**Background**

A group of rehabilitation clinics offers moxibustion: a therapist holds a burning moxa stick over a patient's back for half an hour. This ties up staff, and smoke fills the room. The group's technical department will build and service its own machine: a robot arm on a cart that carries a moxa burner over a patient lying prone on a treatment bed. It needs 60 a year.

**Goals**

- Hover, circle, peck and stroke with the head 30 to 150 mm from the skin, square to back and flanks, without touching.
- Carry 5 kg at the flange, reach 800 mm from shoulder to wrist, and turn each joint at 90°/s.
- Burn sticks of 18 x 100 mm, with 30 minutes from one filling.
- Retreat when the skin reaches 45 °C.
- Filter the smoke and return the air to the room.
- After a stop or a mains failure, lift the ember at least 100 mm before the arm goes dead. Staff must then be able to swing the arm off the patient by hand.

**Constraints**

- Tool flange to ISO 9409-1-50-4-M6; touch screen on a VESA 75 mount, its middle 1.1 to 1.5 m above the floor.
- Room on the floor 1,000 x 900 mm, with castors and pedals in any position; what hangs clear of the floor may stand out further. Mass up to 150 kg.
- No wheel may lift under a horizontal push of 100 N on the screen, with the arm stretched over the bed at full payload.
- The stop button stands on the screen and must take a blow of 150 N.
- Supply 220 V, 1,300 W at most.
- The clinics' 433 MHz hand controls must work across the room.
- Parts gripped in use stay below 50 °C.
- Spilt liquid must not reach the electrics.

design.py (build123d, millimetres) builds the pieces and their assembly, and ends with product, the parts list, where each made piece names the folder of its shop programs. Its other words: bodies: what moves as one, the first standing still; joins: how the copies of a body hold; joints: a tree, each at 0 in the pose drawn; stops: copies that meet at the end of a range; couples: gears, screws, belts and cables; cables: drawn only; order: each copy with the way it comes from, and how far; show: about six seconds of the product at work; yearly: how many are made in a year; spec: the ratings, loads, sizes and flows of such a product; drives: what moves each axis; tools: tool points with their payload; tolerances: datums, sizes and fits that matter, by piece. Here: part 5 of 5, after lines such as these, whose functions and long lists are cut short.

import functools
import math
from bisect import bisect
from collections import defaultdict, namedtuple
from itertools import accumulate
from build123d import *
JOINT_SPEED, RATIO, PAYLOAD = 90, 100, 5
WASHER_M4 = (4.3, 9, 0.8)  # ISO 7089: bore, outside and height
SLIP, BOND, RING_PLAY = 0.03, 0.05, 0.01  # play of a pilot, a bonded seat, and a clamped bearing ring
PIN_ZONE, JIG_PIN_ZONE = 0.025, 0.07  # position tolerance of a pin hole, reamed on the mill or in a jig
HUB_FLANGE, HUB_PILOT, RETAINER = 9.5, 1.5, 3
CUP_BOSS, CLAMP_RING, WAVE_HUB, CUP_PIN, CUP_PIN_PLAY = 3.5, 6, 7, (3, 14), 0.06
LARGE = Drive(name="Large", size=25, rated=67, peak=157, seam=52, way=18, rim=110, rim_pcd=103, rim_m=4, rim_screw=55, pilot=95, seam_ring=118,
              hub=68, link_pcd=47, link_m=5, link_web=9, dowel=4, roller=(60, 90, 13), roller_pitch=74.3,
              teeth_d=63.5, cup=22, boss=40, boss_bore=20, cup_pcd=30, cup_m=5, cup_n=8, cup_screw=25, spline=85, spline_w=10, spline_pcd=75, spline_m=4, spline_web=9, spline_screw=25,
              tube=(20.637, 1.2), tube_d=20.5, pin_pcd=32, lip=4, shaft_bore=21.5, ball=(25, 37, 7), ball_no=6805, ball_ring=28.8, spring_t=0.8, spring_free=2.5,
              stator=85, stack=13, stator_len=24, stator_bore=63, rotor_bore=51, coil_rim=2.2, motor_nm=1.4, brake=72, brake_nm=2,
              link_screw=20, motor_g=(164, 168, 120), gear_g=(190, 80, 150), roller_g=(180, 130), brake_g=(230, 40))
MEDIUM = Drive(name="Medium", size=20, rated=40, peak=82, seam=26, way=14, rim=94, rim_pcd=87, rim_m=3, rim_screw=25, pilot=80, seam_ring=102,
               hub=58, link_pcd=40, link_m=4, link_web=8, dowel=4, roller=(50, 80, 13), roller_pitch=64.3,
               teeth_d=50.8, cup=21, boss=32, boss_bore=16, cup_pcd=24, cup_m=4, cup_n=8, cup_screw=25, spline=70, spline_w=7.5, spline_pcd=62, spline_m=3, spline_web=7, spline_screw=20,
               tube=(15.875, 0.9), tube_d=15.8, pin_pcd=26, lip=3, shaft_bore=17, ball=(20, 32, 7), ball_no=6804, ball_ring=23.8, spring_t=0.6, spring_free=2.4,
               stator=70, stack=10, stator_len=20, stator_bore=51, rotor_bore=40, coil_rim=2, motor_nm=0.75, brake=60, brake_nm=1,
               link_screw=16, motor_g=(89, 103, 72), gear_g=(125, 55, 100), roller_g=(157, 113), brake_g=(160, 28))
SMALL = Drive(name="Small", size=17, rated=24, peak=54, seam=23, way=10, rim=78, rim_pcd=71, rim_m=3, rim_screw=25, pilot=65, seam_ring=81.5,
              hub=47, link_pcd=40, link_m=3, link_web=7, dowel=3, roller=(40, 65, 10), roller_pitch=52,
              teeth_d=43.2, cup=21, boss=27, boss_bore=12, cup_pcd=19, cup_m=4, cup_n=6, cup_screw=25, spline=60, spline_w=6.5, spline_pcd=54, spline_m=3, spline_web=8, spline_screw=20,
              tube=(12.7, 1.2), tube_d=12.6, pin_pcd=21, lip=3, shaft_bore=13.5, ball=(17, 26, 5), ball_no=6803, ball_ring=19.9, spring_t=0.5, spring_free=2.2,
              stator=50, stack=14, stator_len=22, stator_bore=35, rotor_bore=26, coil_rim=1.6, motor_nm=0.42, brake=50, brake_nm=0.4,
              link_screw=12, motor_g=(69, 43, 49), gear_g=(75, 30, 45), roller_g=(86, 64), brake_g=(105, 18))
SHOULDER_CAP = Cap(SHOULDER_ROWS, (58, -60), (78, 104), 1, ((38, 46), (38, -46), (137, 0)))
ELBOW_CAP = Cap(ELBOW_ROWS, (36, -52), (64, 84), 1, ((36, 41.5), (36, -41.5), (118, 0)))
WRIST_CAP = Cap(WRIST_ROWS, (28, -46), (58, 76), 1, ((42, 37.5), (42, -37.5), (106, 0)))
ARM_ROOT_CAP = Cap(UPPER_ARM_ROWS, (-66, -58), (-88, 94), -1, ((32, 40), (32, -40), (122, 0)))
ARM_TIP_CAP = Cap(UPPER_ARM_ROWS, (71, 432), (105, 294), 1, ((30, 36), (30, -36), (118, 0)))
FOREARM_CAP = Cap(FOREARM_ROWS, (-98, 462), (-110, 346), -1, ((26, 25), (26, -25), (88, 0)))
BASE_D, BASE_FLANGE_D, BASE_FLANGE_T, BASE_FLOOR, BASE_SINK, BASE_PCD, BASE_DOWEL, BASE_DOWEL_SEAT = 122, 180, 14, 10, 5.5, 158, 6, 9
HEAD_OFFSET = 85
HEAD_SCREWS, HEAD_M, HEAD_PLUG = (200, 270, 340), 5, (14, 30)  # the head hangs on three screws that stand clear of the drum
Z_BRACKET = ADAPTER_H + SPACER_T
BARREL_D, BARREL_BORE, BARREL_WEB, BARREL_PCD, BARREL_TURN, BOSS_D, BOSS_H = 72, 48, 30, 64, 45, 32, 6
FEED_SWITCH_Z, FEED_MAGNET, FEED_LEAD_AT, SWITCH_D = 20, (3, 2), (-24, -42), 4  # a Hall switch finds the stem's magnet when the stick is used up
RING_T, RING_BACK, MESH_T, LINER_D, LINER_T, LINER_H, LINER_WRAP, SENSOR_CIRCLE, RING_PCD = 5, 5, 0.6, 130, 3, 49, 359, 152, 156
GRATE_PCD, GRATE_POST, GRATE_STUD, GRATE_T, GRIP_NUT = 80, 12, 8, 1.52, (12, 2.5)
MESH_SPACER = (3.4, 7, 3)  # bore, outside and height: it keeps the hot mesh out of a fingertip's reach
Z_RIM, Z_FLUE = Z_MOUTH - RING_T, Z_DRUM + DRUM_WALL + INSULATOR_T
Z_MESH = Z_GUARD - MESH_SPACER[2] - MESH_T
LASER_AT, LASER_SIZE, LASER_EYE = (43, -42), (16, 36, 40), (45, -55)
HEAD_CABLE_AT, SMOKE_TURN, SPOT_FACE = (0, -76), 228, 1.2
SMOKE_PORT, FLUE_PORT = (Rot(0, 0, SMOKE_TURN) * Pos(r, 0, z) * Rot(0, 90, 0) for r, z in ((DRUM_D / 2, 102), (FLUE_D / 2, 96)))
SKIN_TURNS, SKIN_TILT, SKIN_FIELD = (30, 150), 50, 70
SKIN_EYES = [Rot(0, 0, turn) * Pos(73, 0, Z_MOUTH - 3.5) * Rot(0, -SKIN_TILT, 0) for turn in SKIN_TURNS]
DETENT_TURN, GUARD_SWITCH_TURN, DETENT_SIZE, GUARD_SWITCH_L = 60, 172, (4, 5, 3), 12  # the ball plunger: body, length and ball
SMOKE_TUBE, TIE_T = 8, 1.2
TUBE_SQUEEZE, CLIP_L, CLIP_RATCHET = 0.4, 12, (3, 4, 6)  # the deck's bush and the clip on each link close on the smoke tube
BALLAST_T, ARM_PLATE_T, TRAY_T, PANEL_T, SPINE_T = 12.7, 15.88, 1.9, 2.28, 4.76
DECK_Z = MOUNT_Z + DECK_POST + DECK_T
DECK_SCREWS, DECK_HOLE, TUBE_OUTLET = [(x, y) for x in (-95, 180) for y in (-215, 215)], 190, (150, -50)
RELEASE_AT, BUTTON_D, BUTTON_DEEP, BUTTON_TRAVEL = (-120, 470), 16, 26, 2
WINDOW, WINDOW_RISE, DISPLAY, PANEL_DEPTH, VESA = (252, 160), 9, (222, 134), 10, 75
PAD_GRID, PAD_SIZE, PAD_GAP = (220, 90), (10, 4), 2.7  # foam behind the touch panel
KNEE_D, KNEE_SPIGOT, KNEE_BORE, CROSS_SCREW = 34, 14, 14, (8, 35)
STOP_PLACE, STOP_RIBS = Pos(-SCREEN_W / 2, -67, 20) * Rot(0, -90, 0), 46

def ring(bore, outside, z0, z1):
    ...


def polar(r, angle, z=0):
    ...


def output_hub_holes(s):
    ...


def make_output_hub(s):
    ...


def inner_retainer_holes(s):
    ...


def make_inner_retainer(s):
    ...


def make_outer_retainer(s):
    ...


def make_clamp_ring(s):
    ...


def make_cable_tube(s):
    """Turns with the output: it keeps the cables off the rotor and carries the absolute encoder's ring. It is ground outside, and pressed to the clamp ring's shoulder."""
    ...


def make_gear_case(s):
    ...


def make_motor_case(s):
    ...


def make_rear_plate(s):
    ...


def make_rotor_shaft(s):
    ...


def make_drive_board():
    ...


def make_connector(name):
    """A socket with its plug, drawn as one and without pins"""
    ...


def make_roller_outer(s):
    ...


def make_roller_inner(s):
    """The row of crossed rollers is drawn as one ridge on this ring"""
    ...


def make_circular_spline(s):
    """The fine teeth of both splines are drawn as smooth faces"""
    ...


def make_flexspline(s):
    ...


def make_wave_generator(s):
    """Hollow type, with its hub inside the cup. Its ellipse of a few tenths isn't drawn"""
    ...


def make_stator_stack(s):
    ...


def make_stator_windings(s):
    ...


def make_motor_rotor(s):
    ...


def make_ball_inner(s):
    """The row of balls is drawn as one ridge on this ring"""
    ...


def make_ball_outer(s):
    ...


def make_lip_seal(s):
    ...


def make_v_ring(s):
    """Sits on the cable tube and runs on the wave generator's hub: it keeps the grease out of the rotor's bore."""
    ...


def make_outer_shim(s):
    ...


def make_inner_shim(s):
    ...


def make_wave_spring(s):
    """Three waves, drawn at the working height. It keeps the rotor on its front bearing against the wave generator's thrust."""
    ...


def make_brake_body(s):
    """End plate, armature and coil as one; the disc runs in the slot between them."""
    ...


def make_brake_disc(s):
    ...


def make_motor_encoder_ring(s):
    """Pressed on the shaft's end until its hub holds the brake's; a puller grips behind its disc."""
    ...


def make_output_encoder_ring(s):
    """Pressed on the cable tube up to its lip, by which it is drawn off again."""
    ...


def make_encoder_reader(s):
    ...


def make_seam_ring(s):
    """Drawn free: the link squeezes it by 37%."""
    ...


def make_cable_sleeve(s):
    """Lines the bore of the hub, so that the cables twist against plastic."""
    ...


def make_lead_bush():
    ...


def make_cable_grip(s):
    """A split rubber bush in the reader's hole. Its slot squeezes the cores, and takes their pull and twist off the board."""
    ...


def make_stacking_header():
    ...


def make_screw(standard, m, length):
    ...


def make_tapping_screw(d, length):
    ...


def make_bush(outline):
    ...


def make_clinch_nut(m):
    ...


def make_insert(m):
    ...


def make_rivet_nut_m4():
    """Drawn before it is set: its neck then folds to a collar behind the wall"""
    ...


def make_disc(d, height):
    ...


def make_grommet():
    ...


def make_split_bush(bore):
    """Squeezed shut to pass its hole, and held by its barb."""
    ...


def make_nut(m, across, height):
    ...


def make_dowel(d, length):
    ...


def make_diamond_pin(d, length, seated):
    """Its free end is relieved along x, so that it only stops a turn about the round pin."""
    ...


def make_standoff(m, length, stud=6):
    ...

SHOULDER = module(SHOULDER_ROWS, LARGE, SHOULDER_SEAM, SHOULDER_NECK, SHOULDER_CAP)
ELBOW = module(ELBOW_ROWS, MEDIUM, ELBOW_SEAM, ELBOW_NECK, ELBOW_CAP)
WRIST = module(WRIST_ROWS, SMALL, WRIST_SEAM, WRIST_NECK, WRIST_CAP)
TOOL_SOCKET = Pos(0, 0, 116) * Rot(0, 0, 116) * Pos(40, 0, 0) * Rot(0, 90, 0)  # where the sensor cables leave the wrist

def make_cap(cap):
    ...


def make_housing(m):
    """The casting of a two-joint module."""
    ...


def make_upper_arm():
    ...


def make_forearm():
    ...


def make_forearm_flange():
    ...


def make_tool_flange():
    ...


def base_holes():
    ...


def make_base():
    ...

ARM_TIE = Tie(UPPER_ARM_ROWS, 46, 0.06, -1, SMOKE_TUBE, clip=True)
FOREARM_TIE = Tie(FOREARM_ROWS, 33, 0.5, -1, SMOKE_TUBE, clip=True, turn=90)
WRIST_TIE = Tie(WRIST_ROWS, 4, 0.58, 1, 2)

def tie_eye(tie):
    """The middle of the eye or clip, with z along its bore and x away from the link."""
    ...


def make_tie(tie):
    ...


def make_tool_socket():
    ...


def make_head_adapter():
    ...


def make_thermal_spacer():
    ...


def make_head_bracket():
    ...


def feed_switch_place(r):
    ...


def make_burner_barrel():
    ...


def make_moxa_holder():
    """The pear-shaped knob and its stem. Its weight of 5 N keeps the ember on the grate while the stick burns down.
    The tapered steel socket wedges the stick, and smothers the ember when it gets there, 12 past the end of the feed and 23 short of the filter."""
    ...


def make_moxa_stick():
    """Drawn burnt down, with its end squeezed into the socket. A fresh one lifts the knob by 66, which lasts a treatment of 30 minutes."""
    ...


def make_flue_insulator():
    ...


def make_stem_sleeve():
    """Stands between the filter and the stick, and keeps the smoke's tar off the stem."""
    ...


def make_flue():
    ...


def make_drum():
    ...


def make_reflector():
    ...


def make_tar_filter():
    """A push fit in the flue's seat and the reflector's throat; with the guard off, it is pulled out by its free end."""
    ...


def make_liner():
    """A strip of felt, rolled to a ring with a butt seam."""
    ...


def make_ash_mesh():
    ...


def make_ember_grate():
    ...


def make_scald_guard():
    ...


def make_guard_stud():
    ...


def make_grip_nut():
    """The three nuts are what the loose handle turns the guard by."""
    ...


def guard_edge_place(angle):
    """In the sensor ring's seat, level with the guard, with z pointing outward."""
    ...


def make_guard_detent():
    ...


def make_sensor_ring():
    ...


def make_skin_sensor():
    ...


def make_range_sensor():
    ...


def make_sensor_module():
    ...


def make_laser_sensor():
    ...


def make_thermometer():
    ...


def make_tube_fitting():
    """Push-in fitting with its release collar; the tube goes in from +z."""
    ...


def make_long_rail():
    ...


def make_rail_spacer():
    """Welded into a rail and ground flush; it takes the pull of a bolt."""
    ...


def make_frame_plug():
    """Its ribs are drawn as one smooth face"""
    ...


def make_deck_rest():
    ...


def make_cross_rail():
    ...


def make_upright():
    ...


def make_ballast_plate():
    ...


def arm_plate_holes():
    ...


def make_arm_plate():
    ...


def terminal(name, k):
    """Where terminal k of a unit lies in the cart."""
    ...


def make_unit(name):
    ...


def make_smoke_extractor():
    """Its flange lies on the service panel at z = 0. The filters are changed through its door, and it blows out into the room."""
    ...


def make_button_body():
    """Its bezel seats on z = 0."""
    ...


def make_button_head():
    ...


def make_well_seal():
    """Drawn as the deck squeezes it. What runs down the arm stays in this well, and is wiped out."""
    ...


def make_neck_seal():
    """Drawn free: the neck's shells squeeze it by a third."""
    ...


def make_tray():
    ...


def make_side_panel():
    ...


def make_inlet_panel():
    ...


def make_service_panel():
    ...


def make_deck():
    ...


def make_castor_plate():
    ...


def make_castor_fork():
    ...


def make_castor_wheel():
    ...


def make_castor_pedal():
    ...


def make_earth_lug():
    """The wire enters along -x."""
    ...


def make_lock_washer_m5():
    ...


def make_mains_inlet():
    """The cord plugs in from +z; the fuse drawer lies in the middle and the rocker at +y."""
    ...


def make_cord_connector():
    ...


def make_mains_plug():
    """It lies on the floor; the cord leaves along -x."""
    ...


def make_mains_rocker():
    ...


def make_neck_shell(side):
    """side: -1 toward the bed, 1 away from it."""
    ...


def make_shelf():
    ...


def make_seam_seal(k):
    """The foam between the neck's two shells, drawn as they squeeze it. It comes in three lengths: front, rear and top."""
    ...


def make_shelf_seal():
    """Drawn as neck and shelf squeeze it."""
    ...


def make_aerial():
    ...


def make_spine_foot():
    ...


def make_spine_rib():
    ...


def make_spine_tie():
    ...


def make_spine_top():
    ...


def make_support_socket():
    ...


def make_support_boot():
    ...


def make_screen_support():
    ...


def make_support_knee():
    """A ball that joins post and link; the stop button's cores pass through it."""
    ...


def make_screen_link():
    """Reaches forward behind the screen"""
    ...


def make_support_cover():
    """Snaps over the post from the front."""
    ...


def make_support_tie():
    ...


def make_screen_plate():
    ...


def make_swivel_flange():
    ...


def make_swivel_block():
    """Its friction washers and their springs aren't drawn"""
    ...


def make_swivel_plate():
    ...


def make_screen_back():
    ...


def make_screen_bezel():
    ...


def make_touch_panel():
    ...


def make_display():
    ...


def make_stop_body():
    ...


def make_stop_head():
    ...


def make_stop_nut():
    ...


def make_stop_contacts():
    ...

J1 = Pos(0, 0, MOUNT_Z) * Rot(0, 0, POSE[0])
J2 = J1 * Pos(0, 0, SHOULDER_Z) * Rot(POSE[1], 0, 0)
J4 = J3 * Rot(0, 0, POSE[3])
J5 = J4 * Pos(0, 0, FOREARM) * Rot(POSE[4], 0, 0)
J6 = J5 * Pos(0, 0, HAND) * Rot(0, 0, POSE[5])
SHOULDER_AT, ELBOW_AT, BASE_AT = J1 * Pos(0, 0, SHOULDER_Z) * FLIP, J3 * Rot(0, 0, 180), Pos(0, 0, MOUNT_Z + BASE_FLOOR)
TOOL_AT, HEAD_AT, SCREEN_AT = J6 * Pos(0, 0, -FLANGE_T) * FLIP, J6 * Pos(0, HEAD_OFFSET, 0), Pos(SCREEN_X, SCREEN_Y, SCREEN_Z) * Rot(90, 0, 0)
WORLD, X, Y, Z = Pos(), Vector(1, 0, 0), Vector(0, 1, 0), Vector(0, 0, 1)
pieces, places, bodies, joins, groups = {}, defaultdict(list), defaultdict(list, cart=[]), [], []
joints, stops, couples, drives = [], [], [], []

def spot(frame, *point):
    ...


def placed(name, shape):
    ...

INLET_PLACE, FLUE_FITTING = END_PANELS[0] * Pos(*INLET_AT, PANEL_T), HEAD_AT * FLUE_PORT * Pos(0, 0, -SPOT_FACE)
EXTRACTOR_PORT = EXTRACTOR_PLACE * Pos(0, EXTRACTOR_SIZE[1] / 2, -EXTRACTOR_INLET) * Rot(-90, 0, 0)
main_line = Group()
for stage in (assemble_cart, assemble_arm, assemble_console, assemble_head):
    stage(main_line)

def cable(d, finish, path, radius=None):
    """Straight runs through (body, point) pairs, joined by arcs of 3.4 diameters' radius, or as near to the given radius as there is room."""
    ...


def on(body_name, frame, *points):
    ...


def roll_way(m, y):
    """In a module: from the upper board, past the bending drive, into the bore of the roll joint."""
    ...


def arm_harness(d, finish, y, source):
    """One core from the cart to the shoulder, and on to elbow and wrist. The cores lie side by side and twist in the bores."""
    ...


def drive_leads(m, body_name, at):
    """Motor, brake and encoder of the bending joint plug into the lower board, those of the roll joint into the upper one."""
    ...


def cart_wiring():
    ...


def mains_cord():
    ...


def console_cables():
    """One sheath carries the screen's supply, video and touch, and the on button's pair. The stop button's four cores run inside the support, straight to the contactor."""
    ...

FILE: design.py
def head_cables():
    """Each outer sensor's cable has a spare loop behind the wrist: it is over 330 long, and the ends of J6's range take 225."""
    module_top, plug, coupling = Z_RIM - 22, on("wrist", J5 * TOOL_SOCKET, (0, 0, 12), (0, 0, 24)), Z_BRACKET + 2
    leads = [cable(3, "grey rubber", on("wrist", J5, *roll_way(WRIST, 0)) + on("head", J6, (0, 0, -12), (0, 0, coupling - HEAD_PLUG[1]))),
             cable(3, "grey rubber", on("head", HEAD_AT, (0, -HEAD_OFFSET, coupling), (0, -HEAD_OFFSET, 62), (*HEAD_CABLE_AT, 76), (*HEAD_CABLE_AT, module_top))),
             cable(2, "grey rubber", on("wrist", J5, *roll_way(WRIST, 0)[:4], (24, 30, 50), *[polar(*p) for p in ((36, 65, 68), (35, 75, 86), (34.2, 88, 98), (33.9, 102, 108), (35.6, 116, 116))])),
             cable(3.5, "black rubber", plug + on("wrist", J5, (11, 52, 127), (42, 30, 126), (80, -84, 126), (81, -96, 143), (60, -20, 158))
                   + on("head", HEAD_AT, (LASER_AT[0] + 1, LASER_AT[1] - 4, -12), (*LASER_AT, Z_BRACKET - LASER_SIZE[2] - 6)), 16),
             cable(3.5, "black rubber", plug + on("wrist", J5, (-46, 32, 136), (-45, -21, 142), (-14, -100, 148), (-2, -100, 166), (-43, -28, 176)) + on("head", HEAD_AT, (-42, -56, 4), (-44, -48, 61), (-58, -25, 61)), 16)]

    def round_the_drum(k, start, end, last, d=1.6):
        """From the sensor module, each at its own level."""
        z = module_top - 8 - 1.7 * k
        turn = [polar(SENSOR_CIRCLE / 2 + 3, start + (end - start) * i / 6, z) for i in range(1, 6)] if abs(end - start) > 30 else []
        return cable(d, "grey rubber", on("head", HEAD_AT, *[polar(SENSOR_CIRCLE / 2, start, level) for level in (module_top, z)], *turn, polar(SENSOR_CIRCLE / 2 + 1, end, z), *last))

    inputs = [(start, end, [polar(SENSOR_CIRCLE / 2, end, Z_RIM - 14)]) for start, end in ((279, 360), (261, 240), (263, 120))]
    inputs += [(start, end, [spot(eye, 0, 0, z) for z in (-11, -6)]) for start, end, eye in zip((277, 265), (SKIN_TURNS[0] + 360, SKIN_TURNS[1]), SKIN_EYES)]
    inputs += [(267 + y, GUARD_SWITCH_TURN + y, [spot(guard_edge_place(GUARD_SWITCH_TURN), 0, y, GUARD_SWITCH_L + z) for z in (5, 0)], 1) for y in (-0.6, 0.6)]
    leads += [round_the_drum(k, *way_) for k, way_ in enumerate(inputs)]
    feed = [*[feed_switch_place(BARREL_D / 2 + out).position for out in (0, 10)], (*FEED_LEAD_AT, 36), (*FEED_LEAD_AT, 84), (-8, -76, 108), (-3.5, -76, module_top)]
    return [*leads, *[cable(1, "grey rubber", on("head", HEAD_AT * Pos(x, 0, 0), *feed)) for x in (-0.7, 0.7)]]


def smoke_tube():
    """Polyurethane, 8 x 5.5, for 80 C. It is clamped at marks in the deck and on each link, and slides nowhere.
    Each module has a loop of its own for the whole range of its two joints: shoulder 660, elbow 880, wrist 720. The 500 in the cart let the service panel come off."""
    def clipped(body_name, frame, tie):
        return on(body_name, frame * tie_eye(tie), *[(0, 0, z) for z in (-30, -CLIP_L / 2, 0, CLIP_L / 2, 30)])

    cart = on("cart", EXTRACTOR_PORT, (0, 0, 3), (0, 0, 21), (0, 0, 60)) + on("cart", WORLD, (150, 150, 607), (52, 60, 612), *[(*TUBE_OUTLET, z) for z in (617, DECK_Z - 6, DECK_Z + 1.5, 752)])
    shoulder = on("shoulder", J1, (17, 94, 88), (-53, 152, 143), (-79, 104, 271)) + on("upper arm", J2, (-12, 20, 109))
    elbow = on("upper arm", J2, (139, 39, 251), (177, 79, 303), (133, 95, 398), (76, 8, 473)) + on("forearm", J4, (94, 49, 275), (38, -15, 349))
    wrist = on("forearm", J4, (-99, -13, 151), (-197, -103, 39), (-206, -237, 177)) + on("head", HEAD_AT, (-157, -147, 120))
    head = on("head", HEAD_AT * SMOKE_PORT, (0, 0, 42), (0, 0, 2), (0, 0, -10)) + on("head", FLUE_FITTING, (0, 0, 28), (0, 0, 3))
    return cable(SMOKE_TUBE, "#5b9be0 plastic", [*cart, *shoulder, *clipped("upper arm", J2, ARM_TIE), *elbow, *clipped("forearm", J4, FOREARM_TIE), *wrist, *head], 160)


# Mains, 220 V 6 A: cord > fused, switched inlet > filter > both supplies. Earth: inlet > the tray's stud > earth bar > filter, supplies, four panels and arm plate.
# 48 V 15 A: drive supply (21 A) > backup unit > breaker (15 A) > safety contactor, with precharge > braking clamp > red and black cores (1.5 mm2, silicone), chained through the hollow joints.
#   In each module the cores and the green bus cable (CAN, and a fused 24 V for the head and the boards' logic) plug into one board and go on from the other; the stacking header joins the two. The bus is terminated in controller and sensor module.
#   Each board drives one motor (three phases: orange, white, violet; 7.5 A for good and 12 A peak at J1 and J2), measures its phase currents, switches its brake (red lead, 24 V by pulses,
#   behind a 1 A fuse) and reads its two encoder rings (grey lead, 5 V). The controller keeps the sum of the drives under 720 W.
# 24 V 6.5 A: logic supply > computer (woken by the on button) and screen, and > backup unit > contactor coil and motion controller, whose outputs feed the smoke extractor and the receiver.
# The stop button's two NC contacts (yellow) go to the contactor's two channels. It reports at once (grey: feedback, enable and reset), the controller lifts the head 150, and after 1 s it drops the 48 V
#   whatever the controller does, so that all brakes close. When the mains fails, the backup unit reports it (grey) and carries the same retreat.
# While the release button (orange) is held, the backup unit's 24 V feeds the dead rail: at that voltage the bridges stay off and J1's brake opens, and the arm is swung off the bed by hand.
# Head: the bus goes on from the wrist's board, through J6 and the head coupling to the sensor module (three range sensors, two skin sensors, guard switch and feed switch), and by the tool socket
#   to the laser sensor and to the thermometer, which reads the unheated skin beside the spot. Skin at 45 C, an open guard or a used-up stick lifts the head away.
# Air: guard > ember > between sleeve and filter > through the filter > flue > blue tube > smoke extractor > the room.
# Ferrules aren't drawn, and only 0.7 m of the cord's 3
cables = [*arm_harness(2.8, "red rubber", -3.1, terminal("Braking clamp", 2)), *arm_harness(2.8, "black rubber", 3.1, terminal("Braking clamp", 3)), *arm_harness(3, "green rubber", 0, terminal("Motion controller", 2)),
          *drive_leads(SHOULDER, "shoulder", SHOULDER_AT), *drive_leads(ELBOW, "elbow", ELBOW_AT), *drive_leads(WRIST, "wrist", J5), *cart_wiring(), *console_cables(), *head_cables(), smoke_tube(), mains_cord()]


def pin_positions(holes, zone, seat, register):
    """The tolerances of two holes whose pins go in at once. seat, register: a point on each datum."""
    return {"datums": [seat, register], "features": [{"at": spot(place, 0, 0, -holes.depth / 2), "position": zone} for place in holes.places]}


tolerances = {"Arm plate": pin_positions(arm_plate_holes()[-1], JIG_PIN_ZONE, (BASE_D / 2, 0, ARM_PLATE_T), (BASE_PCD / 2, 0, ARM_PLATE_T - 1)),
              "Base": pin_positions(base_holes()[-1], PIN_ZONE, (BASE_D / 2, 0, -BASE_FLOOR), (LARGE.hub / 2, 0, HUB_PILOT / 2))}
for size in (LARGE, MEDIUM, SMALL):
    tolerances[f"{size.name} output hub"] = pin_positions(output_hub_holes(size)[-1], PIN_ZONE, (size.roller[0] / 2 + 2, 0, HUB_FLANGE), ((size.roller[0] - RING_PLAY) / 2, 0, HUB_FLANGE + 3))
    tolerances[f"{size.name} inner retainer"] = pin_positions(inner_retainer_holes(size)[-1], PIN_ZONE, (size.roller[0] / 2 + 2, 0, size.z_shoulder), ((size.roller[0] - SLIP) / 2, 0, size.z_roller - 1))

if __name__ == "__main__":
    assembly = Compound(children=[
        *placed("Ballast plate", make_ballast_plate()),  # Ballast plate
        *placed("Castor plate", make_castor_plate()),  # Castor plate
        *placed("Castor fork", make_castor_fork()),  # Castor fork
        *placed("Castor pedal", make_castor_pedal()),  # Castor pedal
        *placed("Castor wheel", make_castor_wheel()),  # Castor wheel
        *placed("Screw M8x12", make_screw("ISO4762", 8, 12)),  # Screw M8x12
        *placed("Long rail", make_long_rail()),  # Long rail
        *placed("Cross rail", make_cross_rail()),  # Cross rail
        *placed("Upright", make_upright()),  # Upright
        *placed("Rail spacer", make_rail_spacer()),  # Rail spacer
        *placed("Rivet nut M4", make_rivet_nut_m4()),  # Rivet nut M4
        *placed("Frame plug", make_frame_plug()),  # Frame plug
        *placed("Deck rest", make_deck_rest()),  # Deck rest
        *placed("Tray", make_tray()),  # Tray
        *placed("Drive supply", make_unit("Drive supply")),  # Drive supply
        *placed("Logic supply", make_unit("Logic supply")),  # Logic supply
        *placed("Mains filter", make_unit("Mains filter")),  # Mains filter
        *placed("Safety contactor", make_unit("Safety contactor")),  # Safety contactor
        *placed("Circuit breaker", make_unit("Circuit breaker")),  # Circuit breaker
        *placed("Backup unit", make_unit("Backup unit")),  # Backup unit
        *placed("Braking clamp", make_unit("Braking clamp")),  # Braking clamp
        *placed("Motion controller", make_unit("Motion controller")),  # Motion controller
        *placed("Interface computer", make_unit("Interface computer")),  # Interface computer
        *placed("Remote receiver", make_unit("Remote receiver")),  # Remote receiver
        *placed("Smoke extractor", make_smoke_extractor()),  # Smoke extractor
        *placed("Earth bar", make_unit("Earth bar")),  # Earth bar
        *placed("Tube fitting", make_tube_fitting()),  # Tube fitting
        *placed("Button screw M5x12", make_screw("ISO7380", 5, 12)),  # Button screw M5x12
        *placed("Earth lug", make_earth_lug()),  # Earth lug
        *placed("Lock washer M5", make_lock_washer_m5()),  # Lock washer M5
        *placed("Nut M5", make_nut(5, 8, 4.7)),  # Nut M5
        *placed("Screw M8x50", make_screw("ISO4762", 8, 50)),  # Screw M8x50
        *placed("Arm plate", make_arm_plate()),  # Arm plate
        *placed("Dowel 6x16", make_dowel(6, 16)),  # Dowel 6x16
        *placed("Diamond pin", make_diamond_pin(BASE_DOWEL, 16, BASE_DOWEL_SEAT)),  # Diamond pin
        *placed("Standoff M4x15", make_standoff(4, 15)),  # Standoff M4x15
        *placed("Side panel", make_side_panel()),  # Side panel
        *placed("Clinch nut M4", make_clinch_nut(4)),  # Clinch nut M4
        *placed("Button screw M4x16", make_screw("ISO7380", 4, 16)),  # Button screw M4x16
        *placed("Inlet panel", make_inlet_panel()),  # Inlet panel
        *placed("Mains inlet", make_mains_inlet()),  # Mains inlet
        *placed("Mains rocker", make_mains_rocker()),  # Mains rocker
        *placed("Countersunk screw M3x10", make_screw("ISO10642", 3, 10)),  # Countersunk screw M3x10
        *placed("Nut M3", make_nut(3, 5.5, 2.4)),  # Nut M3
        *placed("Service panel", make_service_panel()),  # Service panel
        *placed("Button body", make_button_body()),  # Button body
        *placed("Button head", make_button_head()),  # Button head
        *placed("Button nut", make_nut(BUTTON_D, 19, 3)),  # Button nut
        *placed("Button screw M4x8", make_screw("ISO7380", 4, 8)),  # Button screw M4x8
        *placed("Deck", make_deck()),  # Deck
        *placed("Well seal", make_well_seal()),  # Well seal
        *placed("Neck seal", make_neck_seal()),  # Neck seal
        *placed("Cord connector", make_cord_connector()),  # Cord connector
        *placed("Mains plug", make_mains_plug()),  # Mains plug
        *placed("Tube bush", make_split_bush(SMOKE_TUBE - TUBE_SQUEEZE)),  # Tube bush
        *placed("Spine foot", make_spine_foot()),  # Spine foot
        *placed("Spine rib", make_spine_rib()),  # Spine rib
        *placed("Spine tie", make_spine_tie()),  # Spine tie
        *placed("Spine top", make_spine_top()),  # Spine top
        *placed("Support socket", make_support_socket()),  # Support socket
        *placed("Screw M8x20", make_screw("ISO4762", 8, 20)),  # Screw M8x20
        *placed("Front neck shell", make_neck_shell(-1)),  # Front neck shell
        *placed("Front seam seal", make_seam_seal(0)),  # Front seam seal
        *placed("Rear seam seal", make_seam_seal(1)),  # Rear seam seal
        *placed("Top seam seal", make_seam_seal(2)),  # Top seam seal
        *placed("Rear neck shell", make_neck_shell(1)),  # Rear neck shell
        *placed("Aerial", make_aerial()),  # Aerial
        *placed("Shelf", make_shelf()),  # Shelf
        *placed("Shelf seal", make_shelf_seal()),  # Shelf seal
        *placed("Washer M4", make_bush(ring(*WASHER_M4[:2], 0, WASHER_M4[2]))),  # Washer M4
        *placed("Strain relief", make_split_bush(7)),  # Strain relief
        *placed("Support boot", make_support_boot()),  # Support boot
        *placed("Support cover", make_support_cover()),  # Support cover
        *placed("Screen support", make_screen_support()),  # Screen support
        *placed("Support knee", make_support_knee()),  # Support knee
        *placed("Screen link", make_screen_link()),  # Screen link
        *placed("Screen plate", make_screen_plate()),  # Screen plate
        *placed("Set screw M6x10", make_screw("ISO4026", 6, 10)),  # Set screw M6x10
        *placed("Set screw M8x35", make_screw("ISO4026", *CROSS_SCREW)),  # Set screw M8x35
        *placed("Swivel flange", make_swivel_flange()),  # Swivel flange
        *placed("Swivel block", make_swivel_block()),  # Swivel block
        *placed("Swivel plate", make_swivel_plate()),  # Swivel plate
        *placed("Screen back", make_screen_back()),  # Screen back
        *placed("Insert M4", make_insert(4)),  # Insert M4
        *placed("Grommet", make_grommet()),  # Grommet
        *placed("Panel pad", make_disc(*PAD_SIZE)),  # Panel pad
        *placed("Stop body", make_stop_body()),  # Stop body
        *placed("Stop head", make_stop_head()),  # Stop head
        *placed("Stop nut", make_stop_nut()),  # Stop nut
        *placed("Stop contacts", make_stop_contacts()),  # Stop contacts
        *placed("Touch panel", make_touch_panel()),  # Touch panel
        *placed("Display", make_display()),  # Display
        *placed("Screen bezel", make_screen_bezel()),  # Screen bezel
        *placed("Tapping screw 3.5x13", make_tapping_screw(3.5, 13)),  # Tapping screw 3.5x13
        *placed("Button screw M4x10", make_screw("ISO7380", 4, 10)),  # Button screw M4x10
        *placed("Support tie", make_support_tie()),  # Support tie
        *placed("Shoulder housing", make_housing(SHOULDER)),  # Shoulder housing
        *placed("Large motor case", make_motor_case(LARGE)),  # Large motor case
        *placed("Large lip seal", make_lip_seal(LARGE)),  # Large lip seal
        *placed("Large bearing outer ring", make_ball_outer(LARGE)),  # Large bearing outer ring
        *placed("Large bearing inner ring", make_ball_inner(LARGE)),  # Large bearing inner ring
        *placed("Large stator stack", make_stator_stack(LARGE)),  # Large stator stack
        *placed("Large stator windings", make_stator_windings(LARGE)),  # Large stator windings
        *placed("Large rotor shaft", make_rotor_shaft(LARGE)),  # Large rotor shaft
        *placed("Large motor rotor", make_motor_rotor(LARGE)),  # Large motor rotor
        *placed("Large wave spring", make_wave_spring(LARGE)),  # Large wave spring
        *placed("Large rear plate", make_rear_plate(LARGE)),  # Large rear plate
        *placed("Screw M2.5x10", make_screw("ISO4762", 2.5, 10)),  # Screw M2.5x10
        *placed("Lead bush", make_lead_bush()),  # Lead bush
        *placed("Large wave generator", make_wave_generator(LARGE)),  # Large wave generator
        *placed("Set screw M3x4", make_screw("ISO4026", 3, 4)),  # Set screw M3x4
        *placed("Large circular spline", make_circular_spline(LARGE)),  # Large circular spline
        *placed("Large gear case", make_gear_case(LARGE)),  # Large gear case
        *placed("Screw M4x25", make_screw("ISO4762", 4, 25)),  # Screw M4x25
        *placed("Large output hub", make_output_hub(LARGE)),  # Large output hub
        *placed("Dowel 4x8", make_dowel(4, 8)),  # Dowel 4x8
        *placed("Dowel 3x14", make_dowel(*CUP_PIN)),  # Dowel 3x14
        *placed("Large roller outer ring", make_roller_outer(LARGE)),  # Large roller outer ring
        *placed("Large roller inner ring", make_roller_inner(LARGE)),  # Large roller inner ring
        *placed("Large inner retainer", make_inner_retainer(LARGE)),  # Large inner retainer
        *placed("Large flexspline", make_flexspline(LARGE)),  # Large flexspline
        *placed("Large clamp ring", make_clamp_ring(LARGE)),  # Large clamp ring
        *placed("Screw M5x25", make_screw("ISO4762", 5, 25)),  # Screw M5x25
        *placed("Large cable tube", make_cable_tube(LARGE)),  # Large cable tube
        *placed("Large cable sleeve", make_cable_sleeve(LARGE)),  # Large cable sleeve
        *placed("Large inner shim", make_inner_shim(LARGE)),  # Large inner shim
        *placed("Large outer shim", make_outer_shim(LARGE)),  # Large outer shim
        *placed("Large V-ring", make_v_ring(LARGE)),  # Large V-ring
        *placed("Large outer retainer", make_outer_retainer(LARGE)),  # Large outer retainer
        *placed("Screw M4x10", make_screw("ISO4762", 4, 10)),  # Screw M4x10
        *placed("Large brake", make_brake_body(LARGE)),  # Large brake
        *placed("Large brake disc", make_brake_disc(LARGE)),  # Large brake disc
        *placed("Screw M2.5x16", make_screw("ISO4762", 2.5, 16)),  # Screw M2.5x16
        *placed("Large motor encoder ring", make_motor_encoder_ring(LARGE)),  # Large motor encoder ring
        *placed("Large output encoder ring", make_output_encoder_ring(LARGE)),  # Large output encoder ring
        *placed("Standoff M2.5x6", make_standoff(2.5, 6)),  # Standoff M2.5x6
        *placed("Large encoder reader", make_encoder_reader(LARGE)),  # Large encoder reader
        *placed("Large cable grip", make_cable_grip(LARGE)),  # Large cable grip
        *placed("Screw M2.5x6", make_screw("ISO4762", 2.5, 6)),  # Screw M2.5x6
        *placed("Screw M4x55", make_screw("ISO4762", 4, 55)),  # Screw M4x55
        *placed("Large seam ring", make_seam_ring(LARGE)),  # Large seam ring
        *placed("Drive board", make_drive_board()),  # Drive board
        *placed("Power connector", make_connector("Power")),  # Power connector
        *placed("Motor connector", make_connector("Motor")),  # Motor connector
        *placed("Brake connector", make_connector("Brake")),  # Brake connector
        *placed("Bus connector", make_connector("Bus")),  # Bus connector
        *placed("Encoder connector", make_connector("Encoder")),  # Encoder connector
        *placed("Standoff M2.5x12", make_standoff(2.5, 12)),  # Standoff M2.5x12
        *placed("Stacking header", make_stacking_header()),  # Stacking header
        *placed("Shoulder cap", make_cap(SHOULDER_CAP)),  # Shoulder cap
        *placed("Screw M3x10", make_screw("ISO4762", 3, 10)),  # Screw M3x10
        *placed("Base", make_base()),  # Base
        *placed("Screw M5x16", make_screw("ISO4762", 5, 16)),  # Screw M5x16
        *placed("Screw M8x25", make_screw("ISO4762", 8, 25)),  # Screw M8x25
        *placed("Upper arm", make_upper_arm()),  # Upper arm
        *placed("Screw M5x20", make_screw("ISO4762", 5, 20)),  # Screw M5x20
        *placed("Elbow housing", make_housing(ELBOW)),  # Elbow housing
        *placed("Medium motor case", make_motor_case(MEDIUM)),  # Medium motor case
        *placed("Medium lip seal", make_lip_seal(MEDIUM)),  # Medium lip seal
        *placed("Medium bearing outer ring", make_ball_outer(MEDIUM)),  # Medium bearing outer ring
        *placed("Medium bearing inner ring", make_ball_inner(MEDIUM)),  # Medium bearing inner ring
        *placed("Medium stator stack", make_stator_stack(MEDIUM)),  # Medium stator stack
        *placed("Medium stator windings", make_stator_windings(MEDIUM)),  # Medium stator windings
        *placed("Medium rotor shaft", make_rotor_shaft(MEDIUM)),  # Medium rotor shaft
        *placed("Medium motor rotor", make_motor_rotor(MEDIUM)),  # Medium motor rotor
        *placed("Medium wave spring", make_wave_spring(MEDIUM)),  # Medium wave spring
        *placed("Medium rear plate", make_rear_plate(MEDIUM)),  # Medium rear plate
        *placed("Medium wave generator", make_wave_generator(MEDIUM)),  # Medium wave generator
        *placed("Medium circular spline", make_circular_spline(MEDIUM)),  # Medium circular spline
        *placed("Medium gear case", make_gear_case(MEDIUM)),  # Medium gear case
        *placed("Screw M3x20", make_screw("ISO4762", 3, 20)),  # Screw M3x20
        *placed("Medium output hub", make_output_hub(MEDIUM)),  # Medium output hub
        *placed("Medium roller outer ring", make_roller_outer(MEDIUM)),  # Medium roller outer ring
        *placed("Medium roller inner ring", make_roller_inner(MEDIUM)),  # Medium roller inner ring
        *placed("Medium inner retainer", make_inner_retainer(MEDIUM)),  # Medium inner retainer
        *placed("Medium flexspline", make_flexspline(MEDIUM)),  # Medium flexspline
        *placed("Medium clamp ring", make_clamp_ring(MEDIUM)),  # Medium clamp ring
        *placed("Medium cable tube", make_cable_tube(MEDIUM)),  # Medium cable tube
        *placed("Medium cable sleeve", make_cable_sleeve(MEDIUM)),  # Medium cable sleeve
        *placed("Medium inner shim", make_inner_shim(MEDIUM)),  # Medium inner shim
        *placed("Medium outer shim", make_outer_shim(MEDIUM)),  # Medium outer shim
        *placed("Medium V-ring", make_v_ring(MEDIUM)),  # Medium V-ring
        *placed("Medium outer retainer", make_outer_retainer(MEDIUM)),  # Medium outer retainer
        *placed("Medium brake", make_brake_body(MEDIUM)),  # Medium brake
        *placed("Medium brake disc", make_brake_disc(MEDIUM)),  # Medium brake disc
        *placed("Medium motor encoder ring", make_motor_encoder_ring(MEDIUM)),  # Medium motor encoder ring
        *placed("Medium output encoder ring", make_output_encoder_ring(MEDIUM)),  # Medium output encoder ring
        *placed("Medium encoder reader", make_encoder_reader(MEDIUM)),  # Medium encoder reader
        *placed("Medium cable grip", make_cable_grip(MEDIUM)),  # Medium cable grip
        *placed("Screw M3x25", make_screw("ISO4762", 3, 25)),  # Screw M3x25
        *placed("Medium seam ring", make_seam_ring(MEDIUM)),  # Medium seam ring
        *placed("Elbow cap", make_cap(ELBOW_CAP)),  # Elbow cap
        *placed("Forearm flange", make_forearm_flange()),  # Forearm flange
        *placed("Screw M4x16", make_screw("ISO4762", 4, 16)),  # Screw M4x16
        *placed("Forearm", make_forearm()),  # Forearm
        *placed("Countersunk screw M4x12", make_screw("ISO10642", 4, 12)),  # Countersunk screw M4x12
        *placed("Wrist housing", make_housing(WRIST)),  # Wrist housing
        *placed("Small motor case", make_motor_case(SMALL)),  # Small motor case
        *placed("Small lip seal", make_lip_seal(SMALL)),  # Small lip seal
        *placed("Small bearing outer ring", make_ball_outer(SMALL)),  # Small bearing outer ring
        *placed("Small bearing inner ring", make_ball_inner(SMALL)),  # Small bearing inner ring
        *placed("Small stator stack", make_stator_stack(SMALL)),  # Small stator stack
        *placed("Small stator windings", make_stator_windings(SMALL)),  # Small stator windings
        *placed("Small rotor shaft", make_rotor_shaft(SMALL)),  # Small rotor shaft
        *placed("Small motor rotor", make_motor_rotor(SMALL)),  # Small motor rotor
        *placed("Small wave spring", make_wave_spring(SMALL)),  # Small wave spring
        *placed("Small rear plate", make_rear_plate(SMALL)),  # Small rear plate
        *placed("Small wave generator", make_wave_generator(SMALL)),  # Small wave generator
        *placed("Small circular spline", make_circular_spline(SMALL)),  # Small circular spline
        *placed("Small gear case", make_gear_case(SMALL)),  # Small gear case
        *placed("Small output hub", make_output_hub(SMALL)),  # Small output hub
        *placed("Dowel 3x8", make_dowel(3, 8)),  # Dowel 3x8
        *placed("Small roller outer ring", make_roller_outer(SMALL)),  # Small roller outer ring
        *placed("Small roller inner ring", make_roller_inner(SMALL)),  # Small roller inner ring
        *placed("Small inner retainer", make_inner_retainer(SMALL)),  # Small inner retainer
        *placed("Small flexspline", make_flexspline(SMALL)),  # Small flexspline
        *placed("Small clamp ring", make_clamp_ring(SMALL)),  # Small clamp ring
        *placed("Small cable tube", make_cable_tube(SMALL)),  # Small cable tube
        *placed("Small cable sleeve", make_cable_sleeve(SMALL)),  # Small cable sleeve
        *placed("Small inner shim", make_inner_shim(SMALL)),  # Small inner shim
        *placed("Small outer shim", make_outer_shim(SMALL)),  # Small outer shim
        *placed("Small V-ring", make_v_ring(SMALL)),  # Small V-ring
        *placed("Small outer retainer", make_outer_retainer(SMALL)),  # Small outer retainer
        *placed("Small brake", make_brake_body(SMALL)),  # Small brake
        *placed("Small brake disc", make_brake_disc(SMALL)),  # Small brake disc
        *placed("Small motor encoder ring", make_motor_encoder_ring(SMALL)),  # Small motor encoder ring
        *placed("Small output encoder ring", make_output_encoder_ring(SMALL)),  # Small output encoder ring
        *placed("Small encoder reader", make_encoder_reader(SMALL)),  # Small encoder reader
        *placed("Small cable grip", make_cable_grip(SMALL)),  # Small cable grip
        *placed("Small seam ring", make_seam_ring(SMALL)),  # Small seam ring
        *placed("Wrist cap", make_cap(WRIST_CAP)),  # Wrist cap
        *placed("Tool socket", make_tool_socket()),  # Tool socket
        *placed("Tool flange", make_tool_flange()),  # Tool flange
        *placed("Screw M3x12", make_screw("ISO4762", 3, 12)),  # Screw M3x12
        *placed("Arm root cap", make_cap(ARM_ROOT_CAP)),  # Arm root cap
        *placed("Arm tip cap", make_cap(ARM_TIP_CAP)),  # Arm tip cap
        *placed("Forearm cap", make_cap(FOREARM_CAP)),  # Forearm cap
        *placed("Arm tie", make_tie(ARM_TIE)),  # Arm tie
        *placed("Forearm tie", make_tie(FOREARM_TIE)),  # Forearm tie
        *placed("Wrist tie", make_tie(WRIST_TIE)),  # Wrist tie
        *placed("Head adapter", make_head_adapter()),  # Head adapter
        *placed("Dowel 6x12", make_dowel(6, 12)),  # Dowel 6x12
        *placed("Thermal spacer", make_thermal_spacer()),  # Thermal spacer
        *placed("Head bracket", make_head_bracket()),  # Head bracket
        *placed("Screw M6x30", make_screw("ISO4762", 6, 30)),  # Screw M6x30
        *placed("Head coupling", make_disc(HEAD_PLUG[0] - 0.1, HEAD_PLUG[1])),  # Head coupling
        *placed("Screw M3x45", make_screw("ISO4762", 3, 45)),  # Screw M3x45
        *placed("Laser sensor", make_laser_sensor()),  # Laser sensor
        *placed("Thermometer", make_thermometer()),  # Thermometer
        *placed("Button screw M3x12", make_screw("ISO7380", 3, 12)),  # Button screw M3x12
        *placed("Burner barrel", make_burner_barrel()),  # Burner barrel
        *placed("Drum", make_drum()),  # Drum
        *placed("Flue insulator", make_flue_insulator()),  # Flue insulator
        *placed("Stem sleeve", make_stem_sleeve()),  # Stem sleeve
        *placed("Flue", make_flue()),  # Flue
        *placed("Tar filter", make_tar_filter()),  # Tar filter
        *placed("Sensor ring", make_sensor_ring()),  # Sensor ring
        *placed("Liner", make_liner()),  # Liner
        *placed("Sensor module", make_sensor_module()),  # Sensor module
        *placed("Skin sensor", make_skin_sensor()),  # Skin sensor
        *placed("Guard switch", make_disc(SWITCH_D, GUARD_SWITCH_L)),  # Guard switch
        *placed("Guard detent", make_guard_detent()),  # Guard detent
        *placed("Range sensor", make_range_sensor()),  # Range sensor
        *placed("Reflector", make_reflector()),  # Reflector

        *placed("Clinch nut M3", make_clinch_nut(3)),  # Clinch nut M3
        *placed("Screw M3x6", make_screw("ISO4762", 3, 6)),  # Screw M3x6
        *placed("Moxa holder", make_moxa_holder()),  # Moxa holder
        *placed("Magnet", make_disc(*FEED_MAGNET)),  # Magnet
        *placed("Feed switch", make_disc(SWITCH_D, 25)),  # Feed switch
        *placed("Screw M4x12", make_screw("ISO4762", 4, 12)),  # Screw M4x12
        *placed("Moxa stick", make_moxa_stick()),  # Moxa stick
        *placed("Scald guard", make_scald_guard()),  # Scald guard
        *placed("Ash mesh", make_ash_mesh()),  # Ash mesh
        *placed("Mesh spacer", make_bush(ring(*MESH_SPACER[:2], 0, MESH_SPACER[2]))),  # Mesh spacer
        *placed("Standoff M3x12", make_standoff(3, GRATE_POST, GRATE_STUD)),  # Standoff M3x12
        *placed("Grip nut", make_grip_nut()),  # Grip nut
        *placed("Guard stud", make_guard_stud()),  # Guard stud
        *placed("Ember grate", make_ember_grate()),  # Ember grate
    ])

product = {
    "name": "Cart-mounted moxibustion robot",
    "yearly": 60,
    "pieces": pieces,
    "bodies": bodies,
    "joins": joins,
    "joints": joints,
    "stops": stops,
    "couples": couples,
    "drives": drives,
    "tools": [{"on": "Tool flange-1", "at": J6.position, "payload_kg": PAYLOAD}],
    "cables": cables,
    "tolerances": tolerances,
    "order": groups + main_line.steps,
    "show": [{"move": {"J1": -24, "J2": 10, "J3": -8, "J4": 14, "J5": -10}, "seconds": 1.2}, {"move": {"J1": 18, "J6": -92}, "seconds": 1.3},
             {"move": {"J2": 16, "J3": -4, "J5": -20}, "seconds": 0.6}, {"move": {"J2": 10, "J3": -8, "J5": -10}, "seconds": 0.6},
             {"move": {"J1": 0, "J6": 92}, "seconds": 2.1}, {"move": {"J2": 0, "J3": 0, "J4": 0, "J5": 0, "J6": 0}, "seconds": 1.1}],
    # Estimates: the mass (23 kg of arm, 2 of head, 97 of cart and console), and the heat of the parts round the stick's tip, which glows at 600 C on the grate.
    "spec": {"grams": 122000, "volts": 220, "watts": 1300, "hot": {"Ember grate-1": 400, "Ash mesh-1": 120, "Stem sleeve-1": 120, "Reflector-1": 80, "Flue-1": 80, "Burner barrel-1": 45},
             "loads": [{"on": "Stop body-1", "newtons": 150, "way": X, "at": spot(SCREEN_AT * STOP_PLACE, 0, 0, 11)}],
             "flows": [{"of": "air", "in": spot(HEAD_AT, 22, 0, Z_MESH - 4), "out": spot(FLUE_FITTING, 0, 0, 2), "bore": 5}],
             "mates": [["Tool flange-1", "PCD 50"], ["Screen back-1", f"VESA {VESA}"]]},
}
